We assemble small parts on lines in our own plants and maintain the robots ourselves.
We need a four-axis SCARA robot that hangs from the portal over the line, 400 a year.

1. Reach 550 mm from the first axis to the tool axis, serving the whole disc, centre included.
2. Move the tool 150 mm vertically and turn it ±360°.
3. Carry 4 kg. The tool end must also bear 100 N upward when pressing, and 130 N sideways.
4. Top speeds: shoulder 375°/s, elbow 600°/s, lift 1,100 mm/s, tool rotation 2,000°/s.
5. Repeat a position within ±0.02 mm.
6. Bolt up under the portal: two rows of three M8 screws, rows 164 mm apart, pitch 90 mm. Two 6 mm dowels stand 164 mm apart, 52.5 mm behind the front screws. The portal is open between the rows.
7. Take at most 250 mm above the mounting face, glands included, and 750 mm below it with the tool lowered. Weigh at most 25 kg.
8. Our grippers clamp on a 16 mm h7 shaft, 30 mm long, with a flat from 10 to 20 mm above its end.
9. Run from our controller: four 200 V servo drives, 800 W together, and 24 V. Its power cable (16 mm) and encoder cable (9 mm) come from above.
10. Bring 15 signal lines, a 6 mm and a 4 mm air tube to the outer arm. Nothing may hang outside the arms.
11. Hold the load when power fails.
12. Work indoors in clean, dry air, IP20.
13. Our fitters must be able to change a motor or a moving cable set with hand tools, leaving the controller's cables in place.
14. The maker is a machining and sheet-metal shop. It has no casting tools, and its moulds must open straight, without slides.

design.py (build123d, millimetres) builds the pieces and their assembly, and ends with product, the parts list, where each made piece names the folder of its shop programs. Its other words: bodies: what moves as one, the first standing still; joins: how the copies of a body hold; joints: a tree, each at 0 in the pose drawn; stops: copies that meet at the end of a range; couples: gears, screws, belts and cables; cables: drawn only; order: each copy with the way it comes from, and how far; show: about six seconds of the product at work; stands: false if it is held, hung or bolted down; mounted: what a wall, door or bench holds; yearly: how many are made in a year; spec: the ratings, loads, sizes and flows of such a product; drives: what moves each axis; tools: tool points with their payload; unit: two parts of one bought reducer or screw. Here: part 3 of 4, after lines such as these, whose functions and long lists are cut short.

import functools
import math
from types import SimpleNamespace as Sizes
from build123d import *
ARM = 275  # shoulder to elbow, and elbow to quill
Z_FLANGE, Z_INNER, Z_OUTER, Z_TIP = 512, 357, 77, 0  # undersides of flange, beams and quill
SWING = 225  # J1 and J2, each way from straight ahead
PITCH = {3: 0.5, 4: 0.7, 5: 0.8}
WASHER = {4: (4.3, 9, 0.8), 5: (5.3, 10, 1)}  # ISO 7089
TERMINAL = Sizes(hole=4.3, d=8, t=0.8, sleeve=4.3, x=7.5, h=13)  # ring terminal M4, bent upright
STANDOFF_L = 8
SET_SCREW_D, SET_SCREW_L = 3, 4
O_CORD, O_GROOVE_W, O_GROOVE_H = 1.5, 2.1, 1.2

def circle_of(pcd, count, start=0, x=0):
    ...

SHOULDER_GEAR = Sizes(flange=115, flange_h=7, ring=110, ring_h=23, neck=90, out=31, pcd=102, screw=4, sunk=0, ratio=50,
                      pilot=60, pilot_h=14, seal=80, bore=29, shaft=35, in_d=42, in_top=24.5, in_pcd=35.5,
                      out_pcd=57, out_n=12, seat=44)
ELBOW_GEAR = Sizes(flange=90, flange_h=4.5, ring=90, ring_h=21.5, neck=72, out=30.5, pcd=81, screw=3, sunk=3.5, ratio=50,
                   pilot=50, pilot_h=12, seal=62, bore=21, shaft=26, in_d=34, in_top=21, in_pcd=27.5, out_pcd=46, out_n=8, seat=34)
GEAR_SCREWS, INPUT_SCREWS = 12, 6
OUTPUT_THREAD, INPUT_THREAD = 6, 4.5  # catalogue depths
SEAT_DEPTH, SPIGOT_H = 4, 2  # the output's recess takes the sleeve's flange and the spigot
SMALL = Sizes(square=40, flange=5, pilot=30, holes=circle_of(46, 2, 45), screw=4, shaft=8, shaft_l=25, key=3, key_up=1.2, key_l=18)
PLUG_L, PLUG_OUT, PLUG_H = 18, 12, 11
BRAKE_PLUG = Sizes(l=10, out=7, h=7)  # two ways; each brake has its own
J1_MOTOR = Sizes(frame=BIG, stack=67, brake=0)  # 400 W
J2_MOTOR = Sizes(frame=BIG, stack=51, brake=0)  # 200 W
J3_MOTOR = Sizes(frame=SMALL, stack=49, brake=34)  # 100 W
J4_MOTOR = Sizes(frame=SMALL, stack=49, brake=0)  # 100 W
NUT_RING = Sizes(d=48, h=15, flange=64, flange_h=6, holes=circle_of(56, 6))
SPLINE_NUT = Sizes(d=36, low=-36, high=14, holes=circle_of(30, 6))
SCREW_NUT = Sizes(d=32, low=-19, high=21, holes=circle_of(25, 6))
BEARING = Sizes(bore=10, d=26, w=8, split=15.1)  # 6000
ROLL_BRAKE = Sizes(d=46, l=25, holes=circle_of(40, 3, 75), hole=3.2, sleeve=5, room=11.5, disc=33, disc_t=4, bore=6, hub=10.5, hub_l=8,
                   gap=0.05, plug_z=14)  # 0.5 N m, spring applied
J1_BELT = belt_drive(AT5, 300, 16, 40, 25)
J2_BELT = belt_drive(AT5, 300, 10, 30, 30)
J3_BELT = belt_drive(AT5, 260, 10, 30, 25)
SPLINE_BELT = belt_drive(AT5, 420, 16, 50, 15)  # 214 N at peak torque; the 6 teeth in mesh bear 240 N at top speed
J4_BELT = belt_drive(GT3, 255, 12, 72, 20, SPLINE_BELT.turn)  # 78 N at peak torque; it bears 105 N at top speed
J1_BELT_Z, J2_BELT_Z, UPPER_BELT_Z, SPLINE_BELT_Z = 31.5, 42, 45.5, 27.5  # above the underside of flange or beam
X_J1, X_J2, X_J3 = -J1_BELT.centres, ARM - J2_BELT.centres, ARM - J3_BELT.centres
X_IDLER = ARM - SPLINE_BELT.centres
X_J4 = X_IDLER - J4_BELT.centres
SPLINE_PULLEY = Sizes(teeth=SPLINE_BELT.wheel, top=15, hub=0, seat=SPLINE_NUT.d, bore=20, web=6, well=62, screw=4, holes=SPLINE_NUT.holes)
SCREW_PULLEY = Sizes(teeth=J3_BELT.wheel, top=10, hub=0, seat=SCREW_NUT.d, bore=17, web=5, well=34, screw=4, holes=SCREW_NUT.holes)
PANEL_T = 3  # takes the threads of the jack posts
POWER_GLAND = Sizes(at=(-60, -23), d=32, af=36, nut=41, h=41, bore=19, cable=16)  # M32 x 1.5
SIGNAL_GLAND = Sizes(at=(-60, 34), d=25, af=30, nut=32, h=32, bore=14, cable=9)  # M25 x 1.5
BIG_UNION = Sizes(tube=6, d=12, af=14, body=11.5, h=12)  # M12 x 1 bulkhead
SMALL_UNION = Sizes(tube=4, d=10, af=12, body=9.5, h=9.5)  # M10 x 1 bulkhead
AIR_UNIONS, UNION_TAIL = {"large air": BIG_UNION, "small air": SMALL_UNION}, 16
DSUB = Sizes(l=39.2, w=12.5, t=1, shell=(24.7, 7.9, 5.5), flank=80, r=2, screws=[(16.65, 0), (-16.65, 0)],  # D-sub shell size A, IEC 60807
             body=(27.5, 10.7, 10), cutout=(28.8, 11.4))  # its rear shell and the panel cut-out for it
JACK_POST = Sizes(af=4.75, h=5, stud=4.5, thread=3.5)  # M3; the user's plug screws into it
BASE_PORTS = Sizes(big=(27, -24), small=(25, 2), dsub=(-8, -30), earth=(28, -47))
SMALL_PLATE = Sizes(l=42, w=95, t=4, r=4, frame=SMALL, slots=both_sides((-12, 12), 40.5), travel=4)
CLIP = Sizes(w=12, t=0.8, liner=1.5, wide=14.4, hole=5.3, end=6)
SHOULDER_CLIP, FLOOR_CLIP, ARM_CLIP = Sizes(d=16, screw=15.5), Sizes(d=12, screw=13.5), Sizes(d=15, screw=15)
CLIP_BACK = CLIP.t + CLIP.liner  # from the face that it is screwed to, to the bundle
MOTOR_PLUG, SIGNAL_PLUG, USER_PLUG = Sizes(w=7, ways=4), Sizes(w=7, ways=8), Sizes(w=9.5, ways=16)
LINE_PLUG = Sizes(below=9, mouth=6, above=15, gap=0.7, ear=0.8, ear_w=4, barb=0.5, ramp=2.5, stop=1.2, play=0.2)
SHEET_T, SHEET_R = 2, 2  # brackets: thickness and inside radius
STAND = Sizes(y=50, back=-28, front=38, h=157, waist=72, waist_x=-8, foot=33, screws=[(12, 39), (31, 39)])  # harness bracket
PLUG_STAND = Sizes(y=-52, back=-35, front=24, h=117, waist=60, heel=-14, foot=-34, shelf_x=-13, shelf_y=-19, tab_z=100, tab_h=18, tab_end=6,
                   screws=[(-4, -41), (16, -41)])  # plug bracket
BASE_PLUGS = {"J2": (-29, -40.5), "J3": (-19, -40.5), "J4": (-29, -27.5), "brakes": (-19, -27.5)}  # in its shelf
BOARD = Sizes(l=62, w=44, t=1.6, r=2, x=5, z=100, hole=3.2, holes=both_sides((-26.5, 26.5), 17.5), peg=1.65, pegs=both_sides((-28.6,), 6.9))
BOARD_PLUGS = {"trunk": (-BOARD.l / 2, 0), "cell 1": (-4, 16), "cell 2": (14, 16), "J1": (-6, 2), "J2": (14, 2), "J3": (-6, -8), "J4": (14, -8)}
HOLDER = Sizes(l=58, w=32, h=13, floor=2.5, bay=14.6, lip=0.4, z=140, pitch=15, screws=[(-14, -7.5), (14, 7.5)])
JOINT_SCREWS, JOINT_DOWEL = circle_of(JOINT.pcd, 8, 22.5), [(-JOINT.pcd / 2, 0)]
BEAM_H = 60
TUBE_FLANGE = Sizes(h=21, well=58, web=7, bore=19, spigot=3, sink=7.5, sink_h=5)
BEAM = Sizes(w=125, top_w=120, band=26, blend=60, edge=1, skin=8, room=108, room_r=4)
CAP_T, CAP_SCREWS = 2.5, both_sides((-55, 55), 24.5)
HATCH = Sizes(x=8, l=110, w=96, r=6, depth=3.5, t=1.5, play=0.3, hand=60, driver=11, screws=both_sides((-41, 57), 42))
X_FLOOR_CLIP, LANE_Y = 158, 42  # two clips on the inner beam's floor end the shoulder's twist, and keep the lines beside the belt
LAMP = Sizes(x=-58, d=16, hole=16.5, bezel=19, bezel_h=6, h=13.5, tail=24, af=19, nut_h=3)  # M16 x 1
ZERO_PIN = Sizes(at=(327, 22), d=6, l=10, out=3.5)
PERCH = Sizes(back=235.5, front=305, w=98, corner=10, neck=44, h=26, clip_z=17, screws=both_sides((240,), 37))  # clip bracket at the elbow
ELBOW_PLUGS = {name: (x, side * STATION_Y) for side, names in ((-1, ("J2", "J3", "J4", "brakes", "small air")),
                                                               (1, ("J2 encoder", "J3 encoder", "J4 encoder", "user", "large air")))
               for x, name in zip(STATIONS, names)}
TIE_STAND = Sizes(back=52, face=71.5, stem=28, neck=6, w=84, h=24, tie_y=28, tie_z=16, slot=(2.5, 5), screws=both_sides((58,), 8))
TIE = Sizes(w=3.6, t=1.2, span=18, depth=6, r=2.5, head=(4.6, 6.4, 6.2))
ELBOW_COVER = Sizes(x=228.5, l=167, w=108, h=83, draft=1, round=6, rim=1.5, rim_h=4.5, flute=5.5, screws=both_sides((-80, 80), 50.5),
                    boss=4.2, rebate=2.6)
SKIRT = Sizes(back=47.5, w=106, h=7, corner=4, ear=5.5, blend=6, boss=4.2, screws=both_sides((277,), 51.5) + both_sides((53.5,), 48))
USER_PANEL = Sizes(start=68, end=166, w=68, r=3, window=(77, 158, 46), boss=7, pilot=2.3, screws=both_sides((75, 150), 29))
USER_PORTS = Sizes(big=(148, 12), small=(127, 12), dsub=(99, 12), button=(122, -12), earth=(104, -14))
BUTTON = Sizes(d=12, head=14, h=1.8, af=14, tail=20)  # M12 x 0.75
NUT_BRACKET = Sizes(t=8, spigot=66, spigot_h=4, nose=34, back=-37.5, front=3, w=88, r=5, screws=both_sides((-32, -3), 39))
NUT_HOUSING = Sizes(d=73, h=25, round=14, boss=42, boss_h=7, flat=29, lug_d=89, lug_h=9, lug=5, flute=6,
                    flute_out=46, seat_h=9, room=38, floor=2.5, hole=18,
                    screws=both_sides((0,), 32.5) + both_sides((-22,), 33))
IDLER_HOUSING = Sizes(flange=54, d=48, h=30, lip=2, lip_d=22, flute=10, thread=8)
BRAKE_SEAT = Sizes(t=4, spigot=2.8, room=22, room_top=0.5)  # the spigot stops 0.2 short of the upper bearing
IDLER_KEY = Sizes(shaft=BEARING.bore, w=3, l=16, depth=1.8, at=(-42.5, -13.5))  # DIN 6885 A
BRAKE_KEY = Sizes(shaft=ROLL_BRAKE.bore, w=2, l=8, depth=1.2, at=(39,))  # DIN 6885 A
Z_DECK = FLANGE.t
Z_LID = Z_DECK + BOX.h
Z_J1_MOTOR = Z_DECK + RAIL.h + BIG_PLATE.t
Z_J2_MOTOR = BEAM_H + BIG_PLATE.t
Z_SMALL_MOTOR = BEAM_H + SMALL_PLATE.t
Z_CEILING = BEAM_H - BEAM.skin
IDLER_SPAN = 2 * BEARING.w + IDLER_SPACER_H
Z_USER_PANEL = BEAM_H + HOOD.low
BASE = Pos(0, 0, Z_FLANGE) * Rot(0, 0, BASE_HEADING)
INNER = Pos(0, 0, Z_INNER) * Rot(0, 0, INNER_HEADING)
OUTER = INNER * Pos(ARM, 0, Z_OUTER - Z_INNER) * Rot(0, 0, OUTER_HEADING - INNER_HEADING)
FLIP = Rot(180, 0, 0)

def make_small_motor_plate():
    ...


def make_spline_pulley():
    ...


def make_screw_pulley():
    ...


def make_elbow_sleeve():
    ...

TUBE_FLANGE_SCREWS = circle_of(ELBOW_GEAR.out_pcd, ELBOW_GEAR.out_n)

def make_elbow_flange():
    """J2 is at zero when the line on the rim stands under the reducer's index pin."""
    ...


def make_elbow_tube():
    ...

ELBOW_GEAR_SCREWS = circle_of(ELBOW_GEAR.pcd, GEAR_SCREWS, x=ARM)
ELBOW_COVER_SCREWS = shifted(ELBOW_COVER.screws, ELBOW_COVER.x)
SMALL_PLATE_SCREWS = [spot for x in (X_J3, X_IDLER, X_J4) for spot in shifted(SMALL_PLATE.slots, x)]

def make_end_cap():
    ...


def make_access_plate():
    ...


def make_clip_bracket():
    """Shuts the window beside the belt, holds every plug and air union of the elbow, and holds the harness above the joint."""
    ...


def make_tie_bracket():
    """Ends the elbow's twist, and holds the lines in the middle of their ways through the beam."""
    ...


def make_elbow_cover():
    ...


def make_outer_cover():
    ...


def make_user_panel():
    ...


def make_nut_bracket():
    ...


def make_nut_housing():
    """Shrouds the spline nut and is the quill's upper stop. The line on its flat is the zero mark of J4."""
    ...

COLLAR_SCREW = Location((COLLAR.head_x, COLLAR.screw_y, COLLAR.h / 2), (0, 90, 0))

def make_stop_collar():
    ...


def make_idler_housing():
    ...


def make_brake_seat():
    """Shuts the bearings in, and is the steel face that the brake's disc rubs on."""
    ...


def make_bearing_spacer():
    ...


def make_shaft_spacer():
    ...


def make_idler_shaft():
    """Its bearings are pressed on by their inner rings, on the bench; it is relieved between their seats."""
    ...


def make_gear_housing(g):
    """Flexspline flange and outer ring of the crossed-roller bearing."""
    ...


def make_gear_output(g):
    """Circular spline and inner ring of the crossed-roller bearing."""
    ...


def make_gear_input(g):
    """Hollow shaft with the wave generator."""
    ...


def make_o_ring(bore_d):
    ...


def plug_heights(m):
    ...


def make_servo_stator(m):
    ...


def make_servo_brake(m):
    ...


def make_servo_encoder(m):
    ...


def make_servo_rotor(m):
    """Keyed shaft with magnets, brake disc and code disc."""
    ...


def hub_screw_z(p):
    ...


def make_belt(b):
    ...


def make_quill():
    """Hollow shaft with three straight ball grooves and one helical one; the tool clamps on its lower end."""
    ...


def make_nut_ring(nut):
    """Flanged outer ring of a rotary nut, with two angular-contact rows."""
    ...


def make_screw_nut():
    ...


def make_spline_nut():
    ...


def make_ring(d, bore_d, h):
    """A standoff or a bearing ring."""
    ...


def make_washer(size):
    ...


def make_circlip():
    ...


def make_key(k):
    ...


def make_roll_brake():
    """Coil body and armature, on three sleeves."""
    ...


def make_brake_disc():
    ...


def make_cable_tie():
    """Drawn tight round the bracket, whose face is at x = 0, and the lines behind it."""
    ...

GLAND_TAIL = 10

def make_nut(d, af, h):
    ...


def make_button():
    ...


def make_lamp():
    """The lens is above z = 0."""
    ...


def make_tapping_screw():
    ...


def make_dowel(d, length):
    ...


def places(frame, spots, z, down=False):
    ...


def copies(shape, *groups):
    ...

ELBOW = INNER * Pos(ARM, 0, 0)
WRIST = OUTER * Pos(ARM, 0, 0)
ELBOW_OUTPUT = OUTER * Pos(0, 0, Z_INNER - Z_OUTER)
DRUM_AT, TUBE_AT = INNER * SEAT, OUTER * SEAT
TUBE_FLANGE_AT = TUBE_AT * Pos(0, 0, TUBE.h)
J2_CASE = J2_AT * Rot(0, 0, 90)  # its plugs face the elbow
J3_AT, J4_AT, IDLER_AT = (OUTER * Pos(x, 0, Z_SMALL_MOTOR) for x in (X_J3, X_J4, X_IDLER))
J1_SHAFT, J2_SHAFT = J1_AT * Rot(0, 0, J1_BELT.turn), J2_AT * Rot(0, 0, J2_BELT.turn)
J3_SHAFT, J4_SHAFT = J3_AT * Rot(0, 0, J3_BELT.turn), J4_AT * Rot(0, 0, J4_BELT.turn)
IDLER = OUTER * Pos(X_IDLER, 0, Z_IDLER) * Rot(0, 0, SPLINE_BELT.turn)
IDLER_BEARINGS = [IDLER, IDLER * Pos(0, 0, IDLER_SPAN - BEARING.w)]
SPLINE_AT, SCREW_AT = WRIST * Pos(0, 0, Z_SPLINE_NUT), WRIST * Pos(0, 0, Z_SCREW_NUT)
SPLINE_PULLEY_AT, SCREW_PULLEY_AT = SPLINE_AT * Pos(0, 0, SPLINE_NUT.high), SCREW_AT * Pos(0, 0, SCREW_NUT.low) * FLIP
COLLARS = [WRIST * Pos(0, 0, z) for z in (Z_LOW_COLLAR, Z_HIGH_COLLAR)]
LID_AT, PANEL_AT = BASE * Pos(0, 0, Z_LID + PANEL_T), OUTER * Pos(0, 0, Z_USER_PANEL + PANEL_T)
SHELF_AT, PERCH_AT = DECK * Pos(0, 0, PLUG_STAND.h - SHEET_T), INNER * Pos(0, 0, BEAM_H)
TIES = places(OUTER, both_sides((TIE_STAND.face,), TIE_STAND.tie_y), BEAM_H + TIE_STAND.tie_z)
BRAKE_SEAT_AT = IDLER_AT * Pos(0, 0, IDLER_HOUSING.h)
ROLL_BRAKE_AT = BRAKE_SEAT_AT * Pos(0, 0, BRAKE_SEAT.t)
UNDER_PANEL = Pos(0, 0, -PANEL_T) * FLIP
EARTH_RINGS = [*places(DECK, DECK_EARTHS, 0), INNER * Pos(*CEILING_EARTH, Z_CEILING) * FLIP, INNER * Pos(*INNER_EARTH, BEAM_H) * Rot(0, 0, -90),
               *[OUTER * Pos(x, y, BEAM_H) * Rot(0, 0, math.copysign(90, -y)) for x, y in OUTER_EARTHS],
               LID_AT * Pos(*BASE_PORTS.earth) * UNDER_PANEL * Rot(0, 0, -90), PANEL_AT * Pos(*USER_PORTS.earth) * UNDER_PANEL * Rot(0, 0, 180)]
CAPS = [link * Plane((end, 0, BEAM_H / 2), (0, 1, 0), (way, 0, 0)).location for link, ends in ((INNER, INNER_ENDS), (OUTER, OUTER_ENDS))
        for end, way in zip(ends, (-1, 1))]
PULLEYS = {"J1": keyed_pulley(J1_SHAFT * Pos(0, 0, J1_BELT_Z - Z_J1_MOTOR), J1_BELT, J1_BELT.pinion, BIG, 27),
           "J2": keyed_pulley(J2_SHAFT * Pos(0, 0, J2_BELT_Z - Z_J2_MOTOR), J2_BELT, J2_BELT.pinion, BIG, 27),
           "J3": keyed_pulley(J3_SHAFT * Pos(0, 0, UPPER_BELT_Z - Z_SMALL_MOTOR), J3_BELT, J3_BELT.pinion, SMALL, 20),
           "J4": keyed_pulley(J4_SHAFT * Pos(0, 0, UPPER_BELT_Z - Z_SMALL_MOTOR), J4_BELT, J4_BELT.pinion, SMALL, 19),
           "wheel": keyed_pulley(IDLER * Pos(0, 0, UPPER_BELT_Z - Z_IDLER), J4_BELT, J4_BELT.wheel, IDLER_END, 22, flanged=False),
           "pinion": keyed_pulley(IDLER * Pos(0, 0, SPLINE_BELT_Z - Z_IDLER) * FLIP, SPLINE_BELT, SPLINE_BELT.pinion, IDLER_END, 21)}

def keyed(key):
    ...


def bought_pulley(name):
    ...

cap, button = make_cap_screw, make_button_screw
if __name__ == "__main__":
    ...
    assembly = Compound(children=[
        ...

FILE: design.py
        *copies(cap(5, 16), *[places(link, JOINT_SCREWS, Z_CEILING - WASHER[5][2], True) for link in (INNER, OUTER)]),  # Beam screw
        *copies(make_end_cap(), CAPS),  # End cap
        *copies(button(4, 10), *[places(end, CAP_SCREWS, CAP_T) for end in CAPS]),  # End cap screw
        *copies(make_access_plate(), [link * Pos(0, 0, HATCH.depth - HATCH.t) for link in (INNER, OUTER)]),  # Access plate
        *copies(button(3, 6), *[places(link, HATCH.screws, HATCH.depth - HATCH.t, True) for link in (INNER, OUTER)]),  # Access plate screw
        INNER * Pos(LAMP.x, 0, 0) * FLIP * make_lamp(),  # Servo lamp-1
        INNER * Pos(LAMP.x, 0, BEAM.skin) * make_nut(LAMP.d, LAMP.af, LAMP.nut_h),  # Lamp nut-1
        INNER * Pos(*ZERO_PIN.at, -ZERO_PIN.out) * make_dowel(ZERO_PIN.d, ZERO_PIN.l),  # Zero pin-1

        ELBOW * make_gear_housing(ELBOW_GEAR),  # Elbow reducer housing-1
        ELBOW_OUTPUT * make_gear_output(ELBOW_GEAR),  # Elbow reducer output-1
        ELBOW * make_gear_input(ELBOW_GEAR),  # Elbow wave generator-1
        ELBOW * Pos(0, 0, O_CORD / 2 - O_GROOVE_H) * make_o_ring(ELBOW_GEAR.seal),  # Elbow seal-1
        *copies(cap(3, 25), places(INNER, ELBOW_GEAR_SCREWS, ELBOW_GEAR.sunk - ELBOW_GEAR.ring_h, True)),  # Elbow reducer screw
        J2_CASE * make_servo_stator(J2_MOTOR),  # Elbow motor-1
        J2_CASE * make_servo_encoder(J2_MOTOR),  # Elbow encoder-1
        J2_SHAFT * make_servo_rotor(J2_MOTOR),  # Elbow rotor-1
        bought_pulley("J2"),  # Elbow motor pulley-1
        ELBOW * Pos(0, 0, J2_BELT_Z) * make_belt(J2_BELT),  # Elbow belt-1
        PERCH_AT * make_clip_bracket(),  # Clip bracket-1
        INNER * Pos(ELBOW_COVER.x, 0, BEAM_H) * make_elbow_cover(),  # Elbow cover-1
        *copies(cap(3, 10), places(INNER, ELBOW_COVER_SCREWS, BEAM_H + ELBOW_COVER.rim_h)),  # Elbow cover screw
        ELBOW_OUTPUT * Pos(0, 0, SPIGOT_H - ELBOW_GEAR.out) * make_elbow_sleeve(),  # Elbow sleeve-1
        TUBE_FLANGE_AT * make_elbow_flange(),  # Elbow flange-1
        *copies(cap(4, 12), places(TUBE_FLANGE_AT, TUBE_FLANGE_SCREWS, TUBE_FLANGE.h - TUBE_FLANGE.web, True)),  # Elbow flange screw
        TUBE_AT * make_elbow_tube(),  # Elbow tube-1
        *copies(cap(4, 25), places(TUBE_FLANGE_AT, JOINT_SCREWS, TUBE_FLANGE.h - TUBE_FLANGE.sink_h)),  # Tube screw

        WRIST * Pos(0, 0, Z_TIP - Z_OUTER) * make_quill(),  # Quill-1
        *copies(make_stop_collar(), COLLARS),  # Stop collar
        *copies(cap(4, 16), [collar * COLLAR_SCREW for collar in COLLARS]),  # Collar screw
        SPLINE_AT * make_nut_ring(SPLINE_NUT),  # Spline nut ring-1
        SPLINE_AT * make_spline_nut(),  # Spline nut-1
        *copies(cap(4, 12), places(SPLINE_AT, NUT_RING.holes, NUT_RING.flange_h)),  # Spline ring screw
        SPLINE_PULLEY_AT * make_spline_pulley(),  # Spline pulley-1
        *copies(cap(4, 12), places(SPLINE_PULLEY_AT, SPLINE_PULLEY.holes, SPLINE_PULLEY.web)),  # Spline pulley screw
        WRIST * make_nut_housing(),  # Nut housing-1
        *copies(cap(3, 14), places(WRIST, NUT_HOUSING.screws, -NUT_HOUSING.lug_h, True)),  # Nut housing screw
        WRIST * Pos(0, 0, BEAM_H) * make_nut_bracket(),  # Nut bracket-1
        *copies(cap(4, 16), places(SCREW_AT, NUT_BRACKET.screws, 0)),  # Nut bracket screw
        SCREW_AT * make_nut_ring(SCREW_NUT),  # Ball nut ring-1
        SCREW_AT * make_screw_nut(),  # Ball nut-1
        *copies(cap(4, 16), places(SCREW_AT, NUT_RING.holes, NUT_RING.flange_h)),  # Ball nut ring screw
        SCREW_PULLEY_AT * make_screw_pulley(),  # Lift pulley-1
        *copies(cap(4, 10), places(SCREW_PULLEY_AT, SCREW_PULLEY.holes, SCREW_PULLEY.web)),  # Lift pulley screw
        *copies(make_small_motor_plate(), [unit * Pos(0, 0, -SMALL_PLATE.t) for unit in (J3_AT, IDLER_AT, J4_AT)]),  # Small motor plate
        *copies(make_washer(4), places(OUTER, SMALL_PLATE_SCREWS, Z_SMALL_MOTOR)),  # Small plate washer
        *copies(cap(4, 12), places(OUTER, SMALL_PLATE_SCREWS, Z_SMALL_MOTOR + WASHER[4][2])),  # Small plate screw
        *copies(cap(4, 10), *[places(unit, SMALL.holes, SMALL.flange) for unit in (J3_AT, IDLER_AT, J4_AT)]),  # Small motor screw
        J3_AT * make_servo_stator(J3_MOTOR),  # Lift motor-1
        J3_AT * make_servo_brake(J3_MOTOR),  # Lift brake-1
        J3_AT * make_servo_encoder(J3_MOTOR),  # Lift encoder-1
        J3_SHAFT * make_servo_rotor(J3_MOTOR),  # Lift rotor-1
        bought_pulley("J3"),  # Lift motor pulley-1
        WRIST * Pos(0, 0, UPPER_BELT_Z) * make_belt(J3_BELT),  # Lift belt-1
        J4_AT * make_servo_stator(J4_MOTOR),  # Roll motor-1
        J4_AT * make_servo_encoder(J4_MOTOR),  # Roll encoder-1
        J4_SHAFT * make_servo_rotor(J4_MOTOR),  # Roll rotor-1
        bought_pulley("J4"),  # Roll motor pulley-1
        OUTER * Pos(X_IDLER, 0, UPPER_BELT_Z) * make_belt(J4_BELT),  # Roll belt-1
        IDLER_AT * make_idler_housing(),  # Idler housing-1
        *copies(make_ring(BEARING.d, BEARING.split + 0.1, BEARING.w), IDLER_BEARINGS),  # Idler bearing outer
        *copies(make_ring(BEARING.split, BEARING.bore, BEARING.w), IDLER_BEARINGS),  # Idler bearing inner
        IDLER * Pos(0, 0, BEARING.w) * make_bearing_spacer(),  # Bearing spacer-1
        IDLER * Pos(0, 0, BEARING.w) * make_shaft_spacer(),  # Shaft spacer-1
        IDLER * make_idler_shaft(),  # Idler shaft-1
        IDLER * Pos(0, 0, IDLER_SPAN) * make_circlip(),  # Shaft circlip-1
        BRAKE_SEAT_AT * make_brake_seat(),  # Brake seat-1
        ROLL_BRAKE_AT * make_roll_brake(),  # Idler brake-1
        ROLL_BRAKE_AT * Rot(0, 0, SPLINE_BELT.turn) * make_brake_disc(),  # Idler brake disc-1
        *copies(cap(3, 35), places(ROLL_BRAKE_AT, ROLL_BRAKE.holes, ROLL_BRAKE.l)),  # Idler brake screw
        *copies(make_key(IDLER_KEY), keyed(IDLER_KEY)),  # Idler key
        *copies(make_key(BRAKE_KEY), keyed(BRAKE_KEY)),  # Brake key
        bought_pulley("wheel"),  # Idler wheel-1
        bought_pulley("pinion"),  # Idler pinion-1
        WRIST * Pos(0, 0, SPLINE_BELT_Z) * make_belt(SPLINE_BELT),  # Spline belt-1

        OUTER * Pos(0, 0, BEAM_H) * make_tie_bracket(),  # Tie bracket-1
        *copies(make_cable_tie(), TIES),  # Cable tie
        OUTER * Pos(0, 0, BEAM_H) * make_outer_cover(),  # Outer cover-1
        *copies(cap(3, 12), places(OUTER, SKIRT.screws, BEAM_H + SKIRT.h)),  # Outer cover screw
        OUTER * Pos(0, 0, Z_USER_PANEL) * make_user_panel(),  # User panel-1
        *copies(make_tapping_screw(), places(PANEL_AT, USER_PANEL.screws, 0)),  # User panel screw
        PANEL_AT * Pos(*USER_PORTS.button) * make_button(),  # Brake release button-1
        PANEL_AT * Pos(*USER_PORTS.button) * UNDER_PANEL * make_nut(BUTTON.d, BUTTON.af, 2.5),  # Button nut-1
    ])


# ================================================================ The product
def point(frame, x=0, y=0, z=0):
    return [round(v, 3) for v in (frame * Pos(x, y, z)).position]


def heading(frame, x, y, z):
    return [round(v, 5) for v in ((frame * Pos(x, y, z)).position - frame.position).normalized()]


def some(name, first, last=None):
    """Copies 1 to first, or first to last."""
    return [f"{name}-{k}" for k in (range(first, last + 1) if last else range(1, first + 1))]


def one(*names):
    return [f"{name}-1" for name in names]


# ---------------------------------------------------------------- Pieces
WHITE, WHITE_PLASTIC, ZINC, BLACK = "white paint", "white plastic", "zinc steel", "black plastic"
ALLOY, SHEET_ALLOY, EXTRUDED = "aluminium 6061-T6", "aluminium 5052-H32", "aluminium 6063-T6"


def made(material, finish, *names):
    return {name: {"folder": name.lower().replace(" ", "_"), "material": material, "finish": finish} for name in names}


def standard(size, *names, finish=ZINC):
    return {name: {"bought": size, "finish": finish} for name in names}


def unit(name, material, finish, grams, **more):
    return {"bought": name, "material": material, "finish": finish, "grams": grams, **more}


def threads(spots, d, z0, z1, pitch=None, male=False):
    return [{"male": male, "d": d, "pitch": pitch or PITCH[d], "from": [x, y, z0], "to": [x, y, z1]} for x, y in spots]


def reducer(axis, g, name, grams):
    return {f"{axis} reducer housing": unit(name, "steel", WHITE, grams[0]),
            f"{axis} reducer output": unit(name, "steel", WHITE, grams[1], threads=threads(circle_of(g.out_pcd, g.out_n), 4, -g.out, OUTPUT_THREAD - g.out)),
            f"{axis} wave generator": unit(name, "steel", "steel", grams[2],
                                           threads=threads(circle_of(g.in_pcd, INPUT_SCREWS), 3, g.in_top, g.in_top - INPUT_THREAD))}


def servo(axis, name, **grams):
    finish = {"motor": "dark grey paint", "rotor": "steel", "brake": "blackened steel", "encoder": BLACK}
    return {f"{axis} {part}": unit(name, "PBT-GF30" if part == "encoder" else "steel", finish[part], mass) for part, mass in grams.items()}


def pulley(key, profile, grams):
    p = PULLEYS[key]
    z = hub_screw_z(p)
    return unit(f"{'flanged ' * p.flanged}zero-gap timing pulley {profile}, {p.teeth} teeth, for a {p.belt.width} belt, bore {p.shaft} with keyway",
                "aluminium", "aluminium", grams,
                threads=[{"male": False, "d": SET_SCREW_D, "pitch": PITCH[SET_SCREW_D], "from": [p.hub / 2, 0, z], "to": [p.shaft / 2 + p.key_up, 0, z]}])


def timing_belt(belt, profile):
    return unit(f"timing belt {profile}, {belt.width} wide, endless, {belt.length} long, {belt.length // belt.form.pitch} teeth",
                "rubber", "black rubber", round(belt.length * belt.width / 330))


def lined_clip(band, liner, c, grams):
    name = f"rubber-lined steel P-clip {c.d} mm, {CLIP.w} wide, M5"
    return {band: unit(name, "steel", ZINC, grams[0]), liner: unit(name, "rubber", "black rubber", grams[1], flexible=True)}


def line_plug(p, rating, grams):
    return unit(f"slim in-line plug and snap-in socket, keyed and latched, {p.ways} ways, {rating}", "PA6", BLACK, grams)


def fitting(name, nut, what, d, pitch, tail, nut_h, material, finish, grams):
    """A part that goes through a panel, and its lock nut."""
    return {name: unit(f"{what}, M{d} x {pitch}", material, finish, grams[0], threads=threads([(0, 0)], d, 0, -tail, pitch, True)),
            nut: unit(f"lock nut M{d} x {pitch}", material, finish, grams[1], threads=threads([(0, 0)], d, 0, nut_h, pitch))}


BALL_SCREW = "ball screw spline shaft 16, lead 16, 330 long, with rotary ball screw nut"
BALL_SPLINE = "rotary ball spline nut 16 with support bearing"
IDLER_BRAKE = "spring-applied brake 0.5 N m, 24 V 7 W, with varistor and plug, bore 6, 46 x 25"
pieces = {
    **made(ALLOY, WHITE, "Mounting flange", "Shoulder drum", "Elbow flange", "Elbow tube", "Nut housing"),
    **made(EXTRUDED, WHITE, "Inner beam", "Outer beam"),
    **made(SHEET_ALLOY, WHITE, "Box half", "Box top", "End cap", "Access plate"),
    **made("steel DC01", WHITE, "Connector plate", "User panel"),
    **made("steel DC01", ZINC, "Harness bracket", "Plug bracket", "Clip bracket", "Tie bracket"),
    **made("mild steel S235", ZINC, "Large motor plate", "Small motor plate"),
    **made(ALLOY, "aluminium", "Motor rail", "Shoulder pulley", "Elbow pulley", "Spline pulley", "Lift pulley",
           "Nut bracket", "Idler housing", "Bearing spacer", "Shaft spacer"),
    **made("acetal (POM)", WHITE_PLASTIC, "Shoulder sleeve", "Elbow sleeve"),
    **made("ABS", WHITE_PLASTIC, "Elbow cover", "Outer cover"),
    **made("stainless steel 303", "stainless steel", "Stop collar"),
    **made("steel C45", "steel", "Idler shaft", "Brake seat"),
    **made("FR4", "green plastic", "Encoder board"),

    **reducer("Shoulder", SHOULDER_GEAR, "hollow-shaft strain wave reducer with output bearing, frame 25, 50 to 1, 39 N m rated, 98 N m peak, "
              "258 N m tilting", (930, 800, 315)),
    **reducer("Elbow", ELBOW_GEAR, "hollow-shaft strain wave reducer with output bearing, frame 20, 50 to 1, 25 N m rated, 56 N m peak, "
              "187 N m tilting", (610, 520, 210)),
    **servo("Shoulder", "AC servo motor 60 mm, 400 W, 200 V, 2.8 A, 1.27 N m, with absolute encoder", motor=850, rotor=240, encoder=60),
    **servo("Elbow", "AC servo motor 60 mm, 200 W, 200 V, 1.6 A, 0.64 N m, with absolute encoder", motor=620, rotor=170, encoder=60),
    **servo("Lift", "AC servo motor 40 mm, 100 W, 200 V, 1.1 A, 0.32 N m, with absolute encoder, and 24 V brake with varistor",
            motor=300, rotor=100, brake=210, encoder=40),
    **servo("Roll", "AC servo motor 40 mm, 100 W, 200 V, 1.1 A, 0.32 N m, with absolute encoder", motor=300, rotor=80, encoder=40),
    "Quill": unit(BALL_SCREW, "steel", "chrome", 265),
    "Ball nut": unit(BALL_SCREW, "steel", "steel", 180, threads=threads(SCREW_NUT.holes, 4, SCREW_NUT.low, SCREW_NUT.low + 8)),
    "Ball nut ring": unit(BALL_SCREW, "steel", "steel", 200),
    "Spline nut": unit(BALL_SPLINE, "steel", "steel", 260, threads=threads(SPLINE_NUT.holes, 4, SPLINE_NUT.high, SPLINE_NUT.high - 8)),
    "Spline nut ring": unit(BALL_SPLINE, "steel", "steel", 170),
    "Shoulder motor pulley": pulley("J1", "AT5", 65),
    "Elbow motor pulley": pulley("J2", "AT5", 65),
    "Lift motor pulley": pulley("J3", "AT5", 48),
    "Roll motor pulley": pulley("J4", "3GT", 13),
    "Idler wheel": pulley("wheel", "3GT", 130),
    "Idler pinion": pulley("pinion", "AT5", 21),
    "Shoulder belt": timing_belt(J1_BELT, "AT5"),

    "Elbow belt": timing_belt(J2_BELT, "AT5"),
    "Lift belt": timing_belt(J3_BELT, "AT5"),
    "Spline belt": timing_belt(SPLINE_BELT, "AT5"),
    "Roll belt": timing_belt(J4_BELT, "3GT"),
    **standard("BEARING 6000", "Idler bearing outer", "Idler bearing inner", finish="steel"),
    "Idler brake": unit(IDLER_BRAKE, "steel", ZINC, 177),
    "Idler brake disc": unit(IDLER_BRAKE, "steel", "blackened steel", 13),
    "Shaft circlip": unit("shaft circlip DIN 471 10 x 1, groove 9.6 x 1.1", "spring steel", "blackened steel", 0.4, flexible=True),
    "Brake key": unit("parallel key DIN6885 A 2 x 2 x 8, steel C45", "steel", "steel", 0.2),
    "Idler key": unit("parallel key DIN6885 A 3 x 3 x 16, steel C45", "steel", "steel", 1.1),
    **standard("ORING 80x1.5", "Shoulder seal", finish="black rubber"),
    **standard("ORING 62x1.5", "Elbow seal", finish="black rubber"),

    **fitting("Power gland", "Power gland nut", "cable gland with strain relief", POWER_GLAND.d, 1.5, GLAND_TAIL, 6, "PA6", WHITE_PLASTIC, (32, 4)),
    **fitting("Encoder gland", "Encoder gland nut", "cable gland with strain relief", SIGNAL_GLAND.d, 1.5, GLAND_TAIL, 6, "PA6", WHITE_PLASTIC, (18, 2.7)),
    **fitting("Large air union", "Large union nut", "push-in bulkhead union for 6 mm tube, 10 bar", BIG_UNION.d,
              1, UNION_TAIL, 4, "brass", "nickel", (16, 1.9)),
    **fitting("Small air union", "Small union nut", "push-in bulkhead union for 4 mm tube, 10 bar", SMALL_UNION.d,
              1, UNION_TAIL, 4, "brass", "nickel", (11, 1.5)),
    **fitting("Brake release button", "Button nut", "momentary push button switch 24 V 2 A", BUTTON.d, 0.75, BUTTON.tail, 2.5, "brass", "nickel", (10, 1.2)),
    **fitting("Servo lamp", "Lamp nut", "LED indicator lamp 24 V 0.5 W", LAMP.d, 1, LAMP.tail, LAMP.nut_h, "PC", WHITE_PLASTIC, (9, 0.5)),
    "User socket": unit("D-sub socket, 15 pins, 30 V 1 A, with a latched header behind", "steel", "nickel", 10),
    "Jack post": unit("D-sub jack post M3, 4.75 across flats", "brass", "nickel", 0.8,
                      threads=threads([(0, 0)], 3, 0, -JACK_POST.stud, male=True) + threads([(0, 0)], 3, JACK_POST.h, JACK_POST.h - JACK_POST.thread)),
    "Motor line plug": line_plug(MOTOR_PLUG, "600 V 5 A", 1.6),
    "Signal line plug": line_plug(SIGNAL_PLUG, "250 V 3 A", 1.8),
    "User line plug": line_plug(USER_PLUG, "250 V 3 A", 3.2),
    "Earth terminal": unit("crimp ring terminal M4, bent upright, 0.5-1.5 mm2", "copper", "tin", 0.7),
    "Earth washer": unit("spring lock washer M4, DIN 127 B, 4.1 x 7.6 x 0.9", "spring steel", ZINC, 0.2),
    "Cell holder": unit("battery holder with two separate AA bays, each with its own leads", "PP", BLACK, 9),
    "Backup cell": {"bought": "CELL AA", "finish": "blue plastic"},  # a 3.6 V lithium thionyl chloride cell of this size
    **lined_clip("Shoulder cable clip", "Shoulder clip liner", SHOULDER_CLIP, (6.8, 1.7)),
    **lined_clip("Beam cable clip", "Beam clip liner", FLOOR_CLIP, (5.8, 1.3)),
    **lined_clip("Elbow cable clip", "Elbow clip liner", ARM_CLIP, (6.5, 1.6)),
    "Cable tie": unit("cable tie 3.6 x 140", "PA6", BLACK, 0.4, flexible=True),

    **standard("ISO7380 M3x6", "Board screw", "Access plate screw"),
    **standard("ISO7380 M4x8", "Box screw", "Connector plate screw", "Bracket screw"),
    **standard("ISO7380 M4x10", "End cap screw"),
    **standard("ISO7380 M5x8", "Beam clip screw", "Clip screw"),
    **standard("ISO10642 M3x6", "Holder screw"),
    **standard("ISO4026 M3x4", "Pulley set screw"),
    **standard("ISO4762 M3x10", "Elbow cover screw", "Input pulley screw"),
    **standard("ISO4762 M3x12", "Outer cover screw"),
    **standard("ISO4762 M3x14", "Nut housing screw"),
    **standard("ISO4762 M3x25", "Elbow reducer screw"),
    **standard("ISO4762 M3x35", "Idler brake screw"),
    **standard("ISO4762 M4x8", "Earth screw"),
    **standard("ISO4762 M4x10", "Lift pulley screw", "Small motor screw"),
    **standard("ISO4762 M4x12", "Earth stud", "Spline ring screw", "Spline pulley screw", "Small plate screw", "Drum screw", "Elbow flange screw"),
    **standard("ISO4762 M4x16", "Nut bracket screw", "Ball nut ring screw", "Collar screw"),
    **standard("ISO4762 M4x25", "Tube screw"),
    **standard("ISO4762 M4x35", "Shoulder reducer screw"),
    **standard("ISO4762 M5x12", "Large motor screw"),
    **standard("ISO4762 M5x16", "Large plate screw", "Beam screw"),
    **standard("ISO4762 M5x20", "Rail screw"),
    **standard("TAPPING 2.9x9.5", "User panel screw"),
    **standard("ISO7089 M4", "Small plate washer", "Earth plain washer"),
    **standard("ISO7089 M5", "Large plate washer", "Beam washer"),
    **standard("ISO4032 M4", "Earth nut"),
    **standard("CLINCH M3", "Clinch nut M3"),
    **standard("CLINCH M4", "Clinch nut M4"),
    **standard("CLINCH M5", "Clinch nut M5"),
    **standard("STUD M4x10", "Panel stud"),
    **standard("STANDOFF M3x8", "Board standoff"),
    **standard("ISO2338 4x12", "Beam dowel", finish="steel"),
    **standard("ISO2338 6x10", "Zero pin", finish="steel"),
}

# ---------------------------------------------------------------- What moves as one
def unions(k):
    return [f"Large air union-{k}", f"Small air union-{k}"]


def union_nuts(k):
    return [f"Large union nut-{k}", f"Small union nut-{k}"]


def earth_points(first, last):
    return [copy for name in ("Earth terminal", "Earth washer", "Earth screw") for copy in some(name, first, last)]


BASE_SOCKETS = some("Motor line plug", 3) + one("Signal line plug")
ELBOW_SOCKETS = some("Motor line plug", 4, 6) + some("Signal line plug", 2, 5) + one("User line plug")
bodies = {
    "base": one("Mounting flange"),
    "shoulder input": one("Shoulder wave generator", "Shoulder pulley") + some("Input pulley screw", 6),
    "shoulder rotor": one("Shoulder rotor", "Shoulder motor pulley", "Pulley set screw"),
    "inner arm": one("Inner beam", "Shoulder reducer output", "Shoulder sleeve", "Shoulder drum", "Beam dowel", "Access plate",
                     "Servo lamp", "Lamp nut", "Zero pin", "Elbow reducer housing", "Elbow seal",
                     "Elbow motor", "Elbow encoder", "Elbow belt", "Clip bracket", "Elbow cable clip", "Elbow clip liner", "Elbow cover")
    + ["Large motor plate-2", "Clinch nut M5-2", "Clip screw-2"] + some("Drum screw", 12) + some("Beam screw", 8) + some("Beam washer", 8)
    + some("End cap", 2) + some("End cap screw", 8) + some("Access plate screw", 4)
    + some("Elbow reducer screw", 12) + some("Large plate washer", 5, 8) + some("Large plate screw", 5, 8) + some("Large motor screw", 5, 8)
    + some("Bracket screw", 5, 6) + some("Elbow cover screw", 4) + some("Beam cable clip", 2) + some("Beam clip liner", 2) + some("Beam clip screw", 2)
    + ELBOW_SOCKETS + unions(3) + union_nuts(3) + earth_points(4, 5) + one("Earth plain washer"),
    "elbow input": one("Elbow wave generator", "Elbow pulley") + some("Input pulley screw", 7, 12),
    "elbow rotor": one("Elbow rotor", "Elbow motor pulley") + ["Pulley set screw-2"],
    "outer arm": one("Outer beam", "Elbow reducer output", "Elbow sleeve", "Elbow flange", "Elbow tube", "Spline nut ring", "Nut housing",
                     "Nut bracket", "Ball nut ring", "Lift motor", "Lift brake", "Lift encoder", "Lift belt",
                     "Roll motor", "Roll encoder", "Roll belt", "Spline belt", "Idler housing", "Brake seat", "Idler brake", "Panel stud",
                     "Bearing spacer", "Tie bracket", "Outer cover", "User panel", "Brake release button", "Button nut")
    + [f"{name}-2" for name in ("Beam dowel", "Access plate", "User socket", "Earth nut")] + unions(2) + union_nuts(2)
    + some("Bracket screw", 7, 8) + some("Cable tie", 2) + some("Beam washer", 9, 16)
    + some("Elbow flange screw", 8) + some("Tube screw", 8) + some("Beam screw", 9, 16) + some("End cap", 3, 4) + some("End cap screw", 9, 16)
    + some("Access plate screw", 5, 8) + some("Spline ring screw", 6)
    + some("Nut housing screw", 4) + some("Nut bracket screw", 4) + some("Ball nut ring screw", 6) + some("Small motor plate", 3)
    + some("Small plate washer", 12) + some("Small plate screw", 12)
    + some("Small motor screw", 6) + some("Idler bearing outer", 2) + some("Outer cover screw", 4) + some("User panel screw", 4) + some("Jack post", 3, 4)
    + some("Idler brake screw", 3) + earth_points(6, 7) + ["Earth terminal-9", "Earth washer-9"],
    "spline nut": one("Spline nut", "Spline pulley") + some("Spline pulley screw", 6),
    "quill": one("Quill") + some("Stop collar", 2) + some("Collar screw", 2),
    "ball nut": one("Ball nut", "Lift pulley") + some("Lift pulley screw", 6),
    "lift rotor": one("Lift rotor", "Lift motor pulley") + ["Pulley set screw-3"],
    "idler": one("Idler shaft", "Idler wheel", "Idler pinion", "Shaft spacer", "Shaft circlip", "Brake key", "Idler brake disc")
    + some("Idler bearing inner", 2) + some("Idler key", 2) + some("Pulley set screw", 5, 6),
    "roll rotor": one("Roll rotor", "Roll motor pulley") + ["Pulley set screw-4"],
}
ABOVE, BELOW = [0, 0, 1], [0, 0, -1]


def hinge(name, on, frame, moves=None, **more):
    return {"name": name, "type": "hinge", "on": on, "moves": moves or name, "at": point(frame), "axis": ABOVE, **more}


def swing(stands_at):
    return [-SWING - stands_at, SWING - stands_at]


def belted(follows, drive, pinion, wheel, belt):
    return {"follows": follows, "drive": drive, "between": one(pinion, wheel), "belt": f"{belt}-1"}


# ---------------------------------------------------------------- Harness
# Supply, all from the controller (230 V single phase, fused, in its own cabinet; its two-channel stop circuit cuts the four drives and shuts both brakes):
#   4 servo drives, 200 V three-phase, whose current limits keep reducers and belts within their peaks. A reducer is 70 % efficient, and its
#     friction adds to the motor's torque in a stop: J1 3.75 A driving and 1.85 A braking (98 N m), J2 3.9 A and 1.9 A (56 N m).
#     Lift 3.3 A; roll 2.6 A (8.5 N m through two belts of 97 %)
#   24 V, fused at 1 A: lift brake and idler brake (0.3 A each) and the servo lamp. Each brake has its own pair and varistor, and the controller
#     switches both of its poles, so no one fault frees it. The release button is an input only: while it is pressed with the drives off,
#     the controller feeds the brakes, and it refuses a button that was already closed
#   5 V, 1 A: four encoders, through the encoder gland to the encoder board and its resettable fuse
#   3.6 V, 0.2 mA: two lithium cells keep the turn counts, each through its own resistor and diode. An axis whose encoder was unplugged,
#     or whose belt was off, is zeroed again by its scribed line; the lift by its stop collar
# Shoulder motor: drive 1, 4 x 0.75 mm2.  Elbow motor: drive 2, 4 x 0.5.  Lift and roll motors: drives 3 and 4, 4 x 0.3
# Brakes, button and lamp: four pairs of 0.2.  Each encoder: its drive's serial input, by the board, 3 pairs
# User lines: 15 cores, 30 V 1 A, and two air tubes, from the box to the user panel
# Motor and encoder lines are screened. An encoder's screen has its own way in every plug, and is earthed by the board's screws;
#   a motor's screen is joined to its earth core. No plug holds 200 V together with another circuit
# Earth, 1.5 mm2, one wire to a screw and through no plug: controller to flange, flange to connector plate, flange to inner beam,
#   inner beam to outer beam, outer beam to user panel. The paint is masked under each terminal
# One jacketed power cable comes from the controller, and ends in plugs in the box. Each joint's harness is a spare part with a plug at both ends,
#   and these plugs pass the sleeves; so the shoulder belt or a harness is changed with the controller's cables left where they lie
# Between the clips of a joint (0.5 m at the shoulder, with a loop in the beam's tail; 0.45 m at the elbow) each line is a loose, greased lay
#   of fine-stranded cores in a spiral screen, and slides in the bundle as the air tubes do; it is drawn as one round cable
# With the glands slackened the connector plate slides 100 up its cables; the other lines to both panels have a loop that lets them be lifted
BEND = 3.2  # diameters of radius
POWER, SIGNAL, AIR, LEAD_WIRE = "orange rubber", "green rubber", "blue plastic", "black rubber"
PAIRS = ("lift brake", "idler brake", "button")
LINES = {"power": (POWER_GLAND.cable, POWER), "J1": (6, POWER), "J2": (5, POWER), "J3": (4.5, POWER), "J4": (4.5, POWER), "brakes": (4.5, LEAD_WIRE),
         "trunk": (SIGNAL_GLAND.cable, SIGNAL), **{f"J{k} encoder": (4, SIGNAL) for k in (1, 2, 3, 4)}, "earth": (3, "yellow rubber"), "lamp": (3, LEAD_WIRE),
         "user": (5, "grey rubber"), **{line: (union.tube, AIR) for line, union in AIR_UNIONS.items()},
         **{line: (2.2, LEAD_WIRE) for line in (*PAIRS, "cell")}}

# Where each line lies in a bundle, from the bundle's middle
IN_JACKET = {"J1": (-3.8, 0.6), "J2": (0.3, -4.3), "J3": (4.3, -1.8), "J4": (3.7, 2.7), "brakes": (-0.4, 4.6), "earth": (-3.7, -3.9)}
IN_SHOULDER = {"J2": (-5.3, -1.2), "J3": (-3, -4.8), "J4": (0.9, -5.6), "brakes": (4.4, -3.6), "lamp": (-0.6, -2.5), "earth": (2.8, -0.2),
               "J2 encoder": (-2.6, 5.3), "J3 encoder": (-5.2, 2.8), "J4 encoder": (0.9, 5.9), "user": (4.2, 3.5),
               "large air": (-1, 1.4), "small air": (5.9, -0.1)}
IN_FLOOR_CLIP = {"J2": (-2.2, 2.6), "J3": (2.3, 2.9), "J4": (-3.2, -1.8), "brakes": (3.5, -1.3), "small air": (0.3, -3.9),  # outward and up
                 "J2 encoder": (-2.1, 3.4), "J3 encoder": (1.5, 3.6), "J4 encoder": (-3.9, 0.2), "user": (3.4, 0), "large air": (-0.6, -2.9)}
IN_ELBOW = {"J3": (-4, -3.3), "J4": (-0.1, -5.2), "lift brake": (3.1, -5.6), "idler brake": (4.7, -4.3), "button": (2.4, -3.2), "earth": (-5.8, 0.7),
            "J3 encoder": (-3.1, 4.5), "J4 encoder": (0.6, 5.4), "user": (4.1, 2.8), "large air": (-0.6, 0.4), "small air": (5.3, -1.3)}
IN_TIE = {"J4 encoder": (2, -21.5), "J4": (2.3, -25.8), "J3": (2.3, -30.2), "J3 encoder": (2, -34.5),  # behind the bracket, and y
          "button": (4.8, -23.5), "idler brake": (4.9, -28), "lift brake": (4.8, -32.5),
          "small air": (2, 21), "large air": (3, 26), "user": (2.5, 31.5), "earth": (1.5, 35.4)}
ON_PLUG = {"brakes": (-0.9, 0.9), "lamp": (1.7, -1.7), **dict(zip(PAIRS[::-1], circle_of(2.6, 3, 210)))}  # lines that share the brakes' plug

# Runs: how far a line's first and last corners lie from its two ends, and the corners between, in the frame of its link
FROM_GLAND = {
    "J1": ((13, 23), (-100, -35, 143)),
    "J2": ((8, 18), (-61, -47, 133), (-62, -47, 103)),
    "J3": ((6, 14), (-49, -45, 125), (-46, -52, 102)),
    "J4": ((10, 9), (-23, 28, 124), (-34, -4, 94)),
    "brakes": ((14, 19), (-33, -5, 139), (-21, 8, 108)),
    "earth": ((5, 86),)}
TO_SHOULDER = {
    "J2": ((27, 45),),
    "J3": ((21, 33),),
    "J4": ((14, 43),),
    "brakes": ((22, 43),),
    "lamp": ((30, 45),),
    "earth": ((132, 56),),
    "J2 encoder": ((10, 18), (21, 16, 138)),
    "J3 encoder": ((8, 16), (-28, 8, 110), (-35, 7, 134)),
    "J4 encoder": ((14, 5), (31, 20, 137), (4, 16, 143)),
    "user": ((58, 26), (31, 20, 86), (41, 31, 150)),
    "large air": ((90, 24), (40, 34, 92), (16, 31, 155)),
    "small air": ((110, 13), (37, -26, 67), (29, -7, 137))}
IN_BOX = {
    "J1 encoder": ((5, 9), (-14, -14, 89), (-26, -24, 98)),
    "lid earth": ((145, 68), (-33, -58, 174), (14, -42, 94))}
LOOPS = {"J2": (43, 36, 37), "J3": (37, 45, 32), "J4": (34, 36, 25), "brakes": (40, 43, 21), "small air": (33, 39, 11),  # back, out, up
         "J2 encoder": (33, 41, 33), "J3 encoder": (34, 47, 37), "J4 encoder": (38, 37, 28), "user": (33, 51, 16), "large air": (41, 41, 22)}
IN_TAIL = {"lamp": ((46, 9), (-46, -30, 43)), "earth": ((49, 23), (4, -8, 10))}
RISERS = {"J2": 36, "J3": 26, "J4": 22, "brakes": 17, "small air": 11,  # where each turns up to its plug
          "J2 encoder": 39, "J3 encoder": 31, "J4 encoder": 28, "user": 24, "large air": 12}
UNDER_ELBOW_COVER = {
    "J2": ((12, 16),),
    "J2 encoder": ((22, 9),),
    "J3": ((24, 21),),
    "J4": ((31, 16),),
    "lift brake": ((30, 13),),
    "idler brake": ((33, 15),),
    "button": ((31, 17),),
    "earth": ((6, 11), (175, -34, 112), (224, -33, 125)),
    "J3 encoder": ((22, 21),),
    "J4 encoder": ((29, 15),),
    "user": ((25, 23),),
    "large air": ((37, 25),),
    "small air": ((28, 24),)}
SAGS = {"J3": 17, "J4": 23, "lift brake": 30, "idler brake": 33, "button": 29, "earth": 12,  # how low each hangs in the outer beam
        "J3 encoder": 13, "J4 encoder": 32, "user": 36, "large air": 18, "small air": 23}
UNDER_OUTER_COVER = {
    "J3": ((19, 24), (94, -37, 99), (122, -33, 99)),
    "J4": ((27,),),
    "J3 encoder": ((10, 9), (84, -42, 110)),
    "J4 encoder": ((45,),),
    "lift brake": ((44, 17), (106, -31, 138)),
    "idler brake": ((26, 10), (89, -28, 114)),
    "button": ((61, 36), (91, -34, 154), (124, -42, 129), (140, -32, 108)),
    "earth": ((16, 10), (113, 35, 95)),
    "user": ((26, 18), (170, 36, 96), (183, 30, 128)),
    "large air": ((32, 19), (209, 31, 80), (224, 44, 118)),
    "small air": ((56, 23), (174, 24, 147), (171, -2, 126)),
    "panel earth": ((32, 14), (200, -29, 152), (157, 38, 157), (125, 31, 146))}
FAN = 14  # the lines run straight so far on each side of a floor clip
Z_TWIST = BEAM_H + 15
Z_BASE_PLUGS, Z_BOARD, Y_BOARD = Z_DECK + PLUG_STAND.h - SHEET_T, Z_DECK + BOARD.z, STAND.y + SHEET_T - STANDOFF_L - BOARD.t
HEADER_H, AIR_GRIP = 10, 12  # how far a line reaches into a plug on the board, and into a union's tail
UPWARD, DOWNWARD, FORWARD, BACKWARD, LEFT, RIGHT = (0, 0, 1), (0, 0, -1), (1, 0, 0), (-1, 0, 0), (0, 1, 0), (0, -1, 0)


def laid(body, frame, d, corners):
    """Points and directions along straight runs with rounded corners."""
    corners = [Vector(c) for c in corners]
    ways = [(b - a).normalized() for a, b in zip(corners, corners[1:])]
    stations = [(corners[0], ways[0])]
    for corner, a, b in zip(corners[1:], ways, ways[1:]):
        back = BEND * d * math.tan(math.radians(a.get_angle(b)) / 2)
        stations += [(corner - a * back, a), (corner + b * back, b)] * (back > 0.2)
    stations.append((corners[-1], ways[-1]))
    return [[body, point(frame, *at), heading(frame, *way)] for at, way in stations]


def cable(line, base=(), inner=(), outer=()):
    d, finish = LINES[line]
    runs = (("base", BASE, base), ("inner arm", INNER, inner), ("outer arm", OUTER, outer))
    return {"d": d, "finish": finish, "through": [p for body, frame, corners in runs if corners for p in laid(body, frame, d, corners)]}


def mouth(spot, z, way, depth=0, off=(0, 0)):
    """Where a line leaves what holds it, the way that it goes, and how far it reaches in."""
    return Sizes(at=(spot[0] + off[0], spot[1] + off[1], z), way=way, depth=depth)


def ahead(m, length):
    return tuple(a + length * w for a, w in zip(m.at, m.way))


def run(start, end, legs, *corners):
    return [ahead(start, -start.depth), ahead(start, legs[0]), *corners, *[ahead(end, last) for last in legs[1:]], ahead(end, -end.depth)]


def at_gland(g, off=(0, 0), depth=0):
    return mouth(g.at, Z_LID + PANEL_T - GLAND_TAIL, DOWNWARD, depth, off)


def at_board(plug):
    x, z = BOARD_PLUGS[plug]
    return mouth((BOARD.x + x, Y_BOARD - HEADER_H), Z_BOARD + z, RIGHT, HEADER_H)


def at_motor(m, x, z, plug, way):
    """One end of the power plug (0) or the encoder plug (1)."""
    spot = (x + (m.frame.square + PLUG_OUT) / 2, 0) if way[1] else (x, -(m.frame.square + PLUG_OUT) / 2)
    return mouth(spot, z + plug_heights(m)[plug], way, off=[PLUG_L / 2 * w for w in way])


def at_brake(x, width, z):
    return mouth((x - BRAKE_PLUG.l / 2, -(width + BRAKE_PLUG.out) / 2), z, BACKWARD)


def at_earth(k, link):
    tag = link.inverse() * EARTH_RINGS[k - 1]
    x, y, z = point(tag, TERMINAL.x, 0, TERMINAL.h)
    return mouth((x, y), z, heading(tag, 0, 0, 1))


def under_panel(ports, z):
    z += PANEL_T
    return {"user": mouth(ports.dsub, z - DSUB.body[2], DOWNWARD), "large air": mouth(ports.big, z - UNION_TAIL, DOWNWARD, AIR_GRIP),
            "small air": mouth(ports.small, z - UNION_TAIL, DOWNWARD, AIR_GRIP)}


def under_plug(line, plugs, z):
    if line in AIR_UNIONS:
        return mouth(plugs[line], z + SHEET_T - UNION_TAIL, DOWNWARD, AIR_GRIP)
    return mouth(plugs[line], z - LINE_PLUG.below, DOWNWARD)


def over_plug(line, plugs, z):
    if line in AIR_UNIONS:
        return mouth(plugs[line], z + SHEET_T + AIR_UNIONS[line].h, UPWARD, AIR_UNIONS[line].h - 1)
    return mouth(plugs["brakes" if line in ON_PLUG else line], z + LINE_PLUG.above, UPWARD, off=ON_PLUG.get(line, (0, 0)))


def along_inner(line):
    """Down the drum, round a loop in the beam's tail, through a floor clip, and beside the belt to the line's plug."""
    (a, b), (back, y, z), (out, up), plug = IN_SHOULDER[line], LOOPS[line], IN_FLOOR_CLIP[line], under_plug(line, ELBOW_PLUGS, BEAM_H)
    side = math.copysign(1, plug.at[1])
    held = (side * (LANE_Y + out), BEAM.skin + CLIP_BACK + FLOOR_CLIP.d / 2 + up)
    return [(a, b, Z_TWIST), (a, b, z), (-back, b, z), (-back, side * y, z),
            (X_FLOOR_CLIP - FAN, *held), (X_FLOOR_CLIP + FAN, *held), (*plug.at[:2], RISERS[line]), ahead(plug, -plug.depth)]


def shoulder_line(line, start, end=None):
    """Over into the clip and down the sleeve, to its plug at the elbow or to an end in the beam's tail."""
    clip = mouth(IN_SHOULDER[line], Z_DECK + PLUG_STAND.tab_z + CLIP.wide / 2, UPWARD, CLIP.wide)
    inner = run(mouth(IN_SHOULDER[line], Z_TWIST, DOWNWARD), end, *IN_TAIL[line]) if end else along_inner(line)
    return cable(line, run(start, clip, *TO_SHOULDER[line]), inner)


def elbow_line(line, start, end):
    """Over into the clip, down the tube, in a sag across the outer beam, and up through a tie."""
    (a, b), (behind, y) = IN_ELBOW[line], IN_TIE[line]
    clip = mouth((ARM + a, b), BEAM_H + PERCH.clip_z + CLIP.wide / 2, UPWARD, CLIP.wide)
    tie = mouth((TIE_STAND.face - behind, y), BEAM_H + TIE_STAND.tie_z + TIE.w / 2, UPWARD)
    return cable(line, inner=run(start, clip, *UNDER_ELBOW_COVER[line]),
                 outer=[(a, b, Z_TWIST), (a, b, SAGS[line]), (*tie.at[:2], SAGS[line])] + run(tie, end, *UNDER_OUTER_COVER[line])[1:])


FIELD_ENDS = {"J1": at_motor(J1_MOTOR, X_J1, Z_J1_MOTOR, 0, BACKWARD), "earth": at_earth(1, BASE),
              **{line: under_plug(line, BASE_PLUGS, Z_BASE_PLUGS) for line in BASE_PLUGS}}
SHOULDER_STARTS = {**{line: over_plug(line, BASE_PLUGS, Z_BASE_PLUGS) for line in BASE_PLUGS}, **under_panel(BASE_PORTS, Z_LID),
                   **{f"{axis} encoder": at_board(axis) for axis in ("J2", "J3", "J4")}}
OUTER_ARM_ENDS = {"J3": at_motor(J3_MOTOR, X_J3, Z_SMALL_MOTOR, 0, BACKWARD), "J3 encoder": at_motor(J3_MOTOR, X_J3, Z_SMALL_MOTOR, 1, BACKWARD),
                  "J4": at_motor(J4_MOTOR, X_J4, Z_SMALL_MOTOR, 0, BACKWARD), "J4 encoder": at_motor(J4_MOTOR, X_J4, Z_SMALL_MOTOR, 1, BACKWARD),
                  "lift brake": at_brake(X_J3, SMALL.square, Z_SMALL_MOTOR + J3_MOTOR.stack + J3_MOTOR.brake / 2),
                  "idler brake": at_brake(X_IDLER, ROLL_BRAKE.d, Z_SMALL_MOTOR + IDLER_HOUSING.h + BRAKE_SEAT.t + ROLL_BRAKE.plug_z),
                  "button": mouth(USER_PORTS.button, Z_USER_PANEL + PANEL_T - BUTTON.tail, DOWNWARD), **under_panel(USER_PORTS, Z_USER_PANEL)}
JACKET, TRUNK = at_gland(POWER_GLAND, depth=GLAND_TAIL + POWER_GLAND.h - 2), at_gland(SIGNAL_GLAND, depth=GLAND_TAIL + SIGNAL_GLAND.h - 2)
TRUNK_PLUG = (BOARD.x + BOARD_PLUGS["trunk"][0], Y_BOARD - 4, Z_BOARD)
CELL_ENDS = {f"cell {k}": mouth((BOARD.x + x, STAND.y - HOLDER.h), Z_DECK + HOLDER.z - HOLDER.pitch / 2, RIGHT) for k, x in ((1, -27), (2, 27))}
cables = [
    # In the box: the controller's two cables, the shoulder's encoder, the cells, and the connector plate's earth
    cable("power", [ahead(JACKET, -JACKET.depth), JACKET.at]),
    *[cable(line, run(at_gland(POWER_GLAND, IN_JACKET[line]), end, *FROM_GLAND[line])) for line, end in FIELD_ENDS.items()],
    cable("trunk", [ahead(TRUNK, -TRUNK.depth), ahead(TRUNK, 3), (TRUNK.at[0], *TRUNK_PLUG[1:]), TRUNK_PLUG]),
    cable("J1 encoder", run(at_board("J1"), at_motor(J1_MOTOR, X_J1, Z_J1_MOTOR, 1, FORWARD), *IN_BOX["J1 encoder"])),
    *[cable("cell", run(at_board(cell), end, (10, 10))) for cell, end in CELL_ENDS.items()],
    cable("earth", run(at_earth(3, BASE), at_earth(8, BASE), *IN_BOX["lid earth"])),
    # Shoulder harness
    *[shoulder_line(line, start) for line, start in SHOULDER_STARTS.items()],
    shoulder_line("lamp", over_plug("lamp", BASE_PLUGS, Z_BASE_PLUGS), mouth((LAMP.x, 0), LAMP.tail, UPWARD)),
    shoulder_line("earth", at_earth(2, BASE), at_earth(4, INNER)),
    # Elbow motor and encoder
    *[cable(line, inner=run(over_plug(line, ELBOW_PLUGS, BEAM_H), at_motor(J2_MOTOR, X_J2, Z_J2_MOTOR, plug, way), *UNDER_ELBOW_COVER[line]))
      for line, plug, way in (("J2", 0, RIGHT), ("J2 encoder", 1, LEFT))],
    # Elbow harness, and the user panel's earth
    *[elbow_line(line, over_plug(line, ELBOW_PLUGS, BEAM_H), end) for line, end in OUTER_ARM_ENDS.items()],
    elbow_line("earth", at_earth(5, INNER), at_earth(6, OUTER)),
    cable("earth", outer=run(at_earth(7, OUTER), at_earth(9, OUTER), *UNDER_OUTER_COVER["panel earth"])),
]


# ---------------------------------------------------------------- Order of assembly
def put(what, way=None, travel=30):
    return {"put": [what] if isinstance(what, str) else what, **({"from": way, "travel": travel} if way else {})}


def group(name, *steps):
    return {"group": name, "steps": list(steps)}


def looped(belt):
    """An endless belt goes round the motor's flanged pulley first, and then, with the plate slid inward, over the rim of the plain wheel."""
    return {"put": one(belt), "in_place": "wound"}


def move(frame, x, y, z):
    return [round(b - a, 3) for a, b in zip(point(frame), point(frame, x, y, z))]


def set_screw(key):
    return put(f"Pulley set screw-{list(PULLEYS).index(key) + 1}", heading(PULLEYS[key].at, 1, 0, 0), 15)


def reducer_group(axis):
    return group(f"{axis} reducer", put(one(f"{axis} reducer housing", f"{axis} reducer output", f"{axis} wave generator")), put(f"{axis} seal-1", ABOVE))


def motor_group(axis, key, plate, screws):
    parts = [f"{axis} {part}" for part in ("motor", "rotor", "brake", "encoder") if f"{axis} {part}" in pieces]
    return group(f"{axis} drive", put(one(*parts)), put(plate, BELOW, 40), put(screws, ABOVE, 110), put(f"{axis} motor pulley-1", BELOW, 40), set_screw(key))


def panel_steps(k):
    return [put(unions(k) + [f"User socket-{k}"], ABOVE), put(some("Jack post", 2 * k - 1, 2 * k), ABOVE), put(union_nuts(k), BELOW)]


def earthed(first, last, way, travel):
    return [put(some(name, first, last), way, travel) for name in ("Earth terminal", "Earth washer", "Earth screw")]


def idler_bearing(k):
    return put([f"Idler bearing outer-{k}", f"Idler bearing inner-{k}"], ABOVE, 50)


def hooked_in(drive, forward):
    """Lowered further forward, so that its flanged pulley drops into the open loop of its belt, and then drawn back into mesh."""
    return {"put": [drive], "path": [move(OUTER, forward, 0, 0), [0, 0, 60]]}


BASE_FRONT, BASE_SIDE, INNER_FRONT = heading(BASE, 1, 0, 0), heading(BASE, 0, -1, 0), heading(INNER, 1, 0, 0)
KEY_SIDE = heading(IDLER, 1, 0, 0)
order = [
    put("Mounting flange-1"),
    reducer_group("Shoulder"), put("@Shoulder reducer", BELOW, 40), put(some("Shoulder reducer screw", 12), BELOW, 50),
    put("Shoulder sleeve-1", BELOW, 90),
    group("drum", put("Shoulder drum-1"), put("Beam dowel-1", BELOW)), put("@drum", BELOW), put(some("Drum screw", 12), BELOW, 90),
    put("Shoulder pulley-1", ABOVE, 40), put(some("Input pulley screw", 6), ABOVE, 40),
    put(some("Motor rail", 2), ABOVE, 40), put(some("Rail screw", 4), ABOVE, 50),
    motor_group("Shoulder", "J1", "Large motor plate-1", some("Large motor screw", 4)), put("@Shoulder drive", ABOVE, 40), looped("Shoulder belt"),
    put(some("Large plate washer", 4), ABOVE, 100), put(some("Large plate screw", 4), ABOVE, 110),
    group("harness stand", put("Harness bracket-1"), put(some("Board standoff", 4) + some("Clinch nut M3", 2), heading(BASE, 0, 1, 0))),
    put("@harness stand", ABOVE, 140), put(some("Bracket screw", 2), ABOVE, 170),
    put(one("Encoder board", "Cell holder"), BASE_SIDE, 100), put(some("Board screw", 4) + some("Holder screw", 2), BASE_SIDE, 100),
    put(some("Backup cell", 2), BASE_SIDE, 100),
    group("plug stand", put("Plug bracket-1"), put("Clinch nut M5-1", heading(BASE, -1, 0, 0)), put(BASE_SOCKETS, BELOW)),
    put("@plug stand", ABOVE, 170), put(some("Bracket screw", 3, 4), ABOVE, 170),
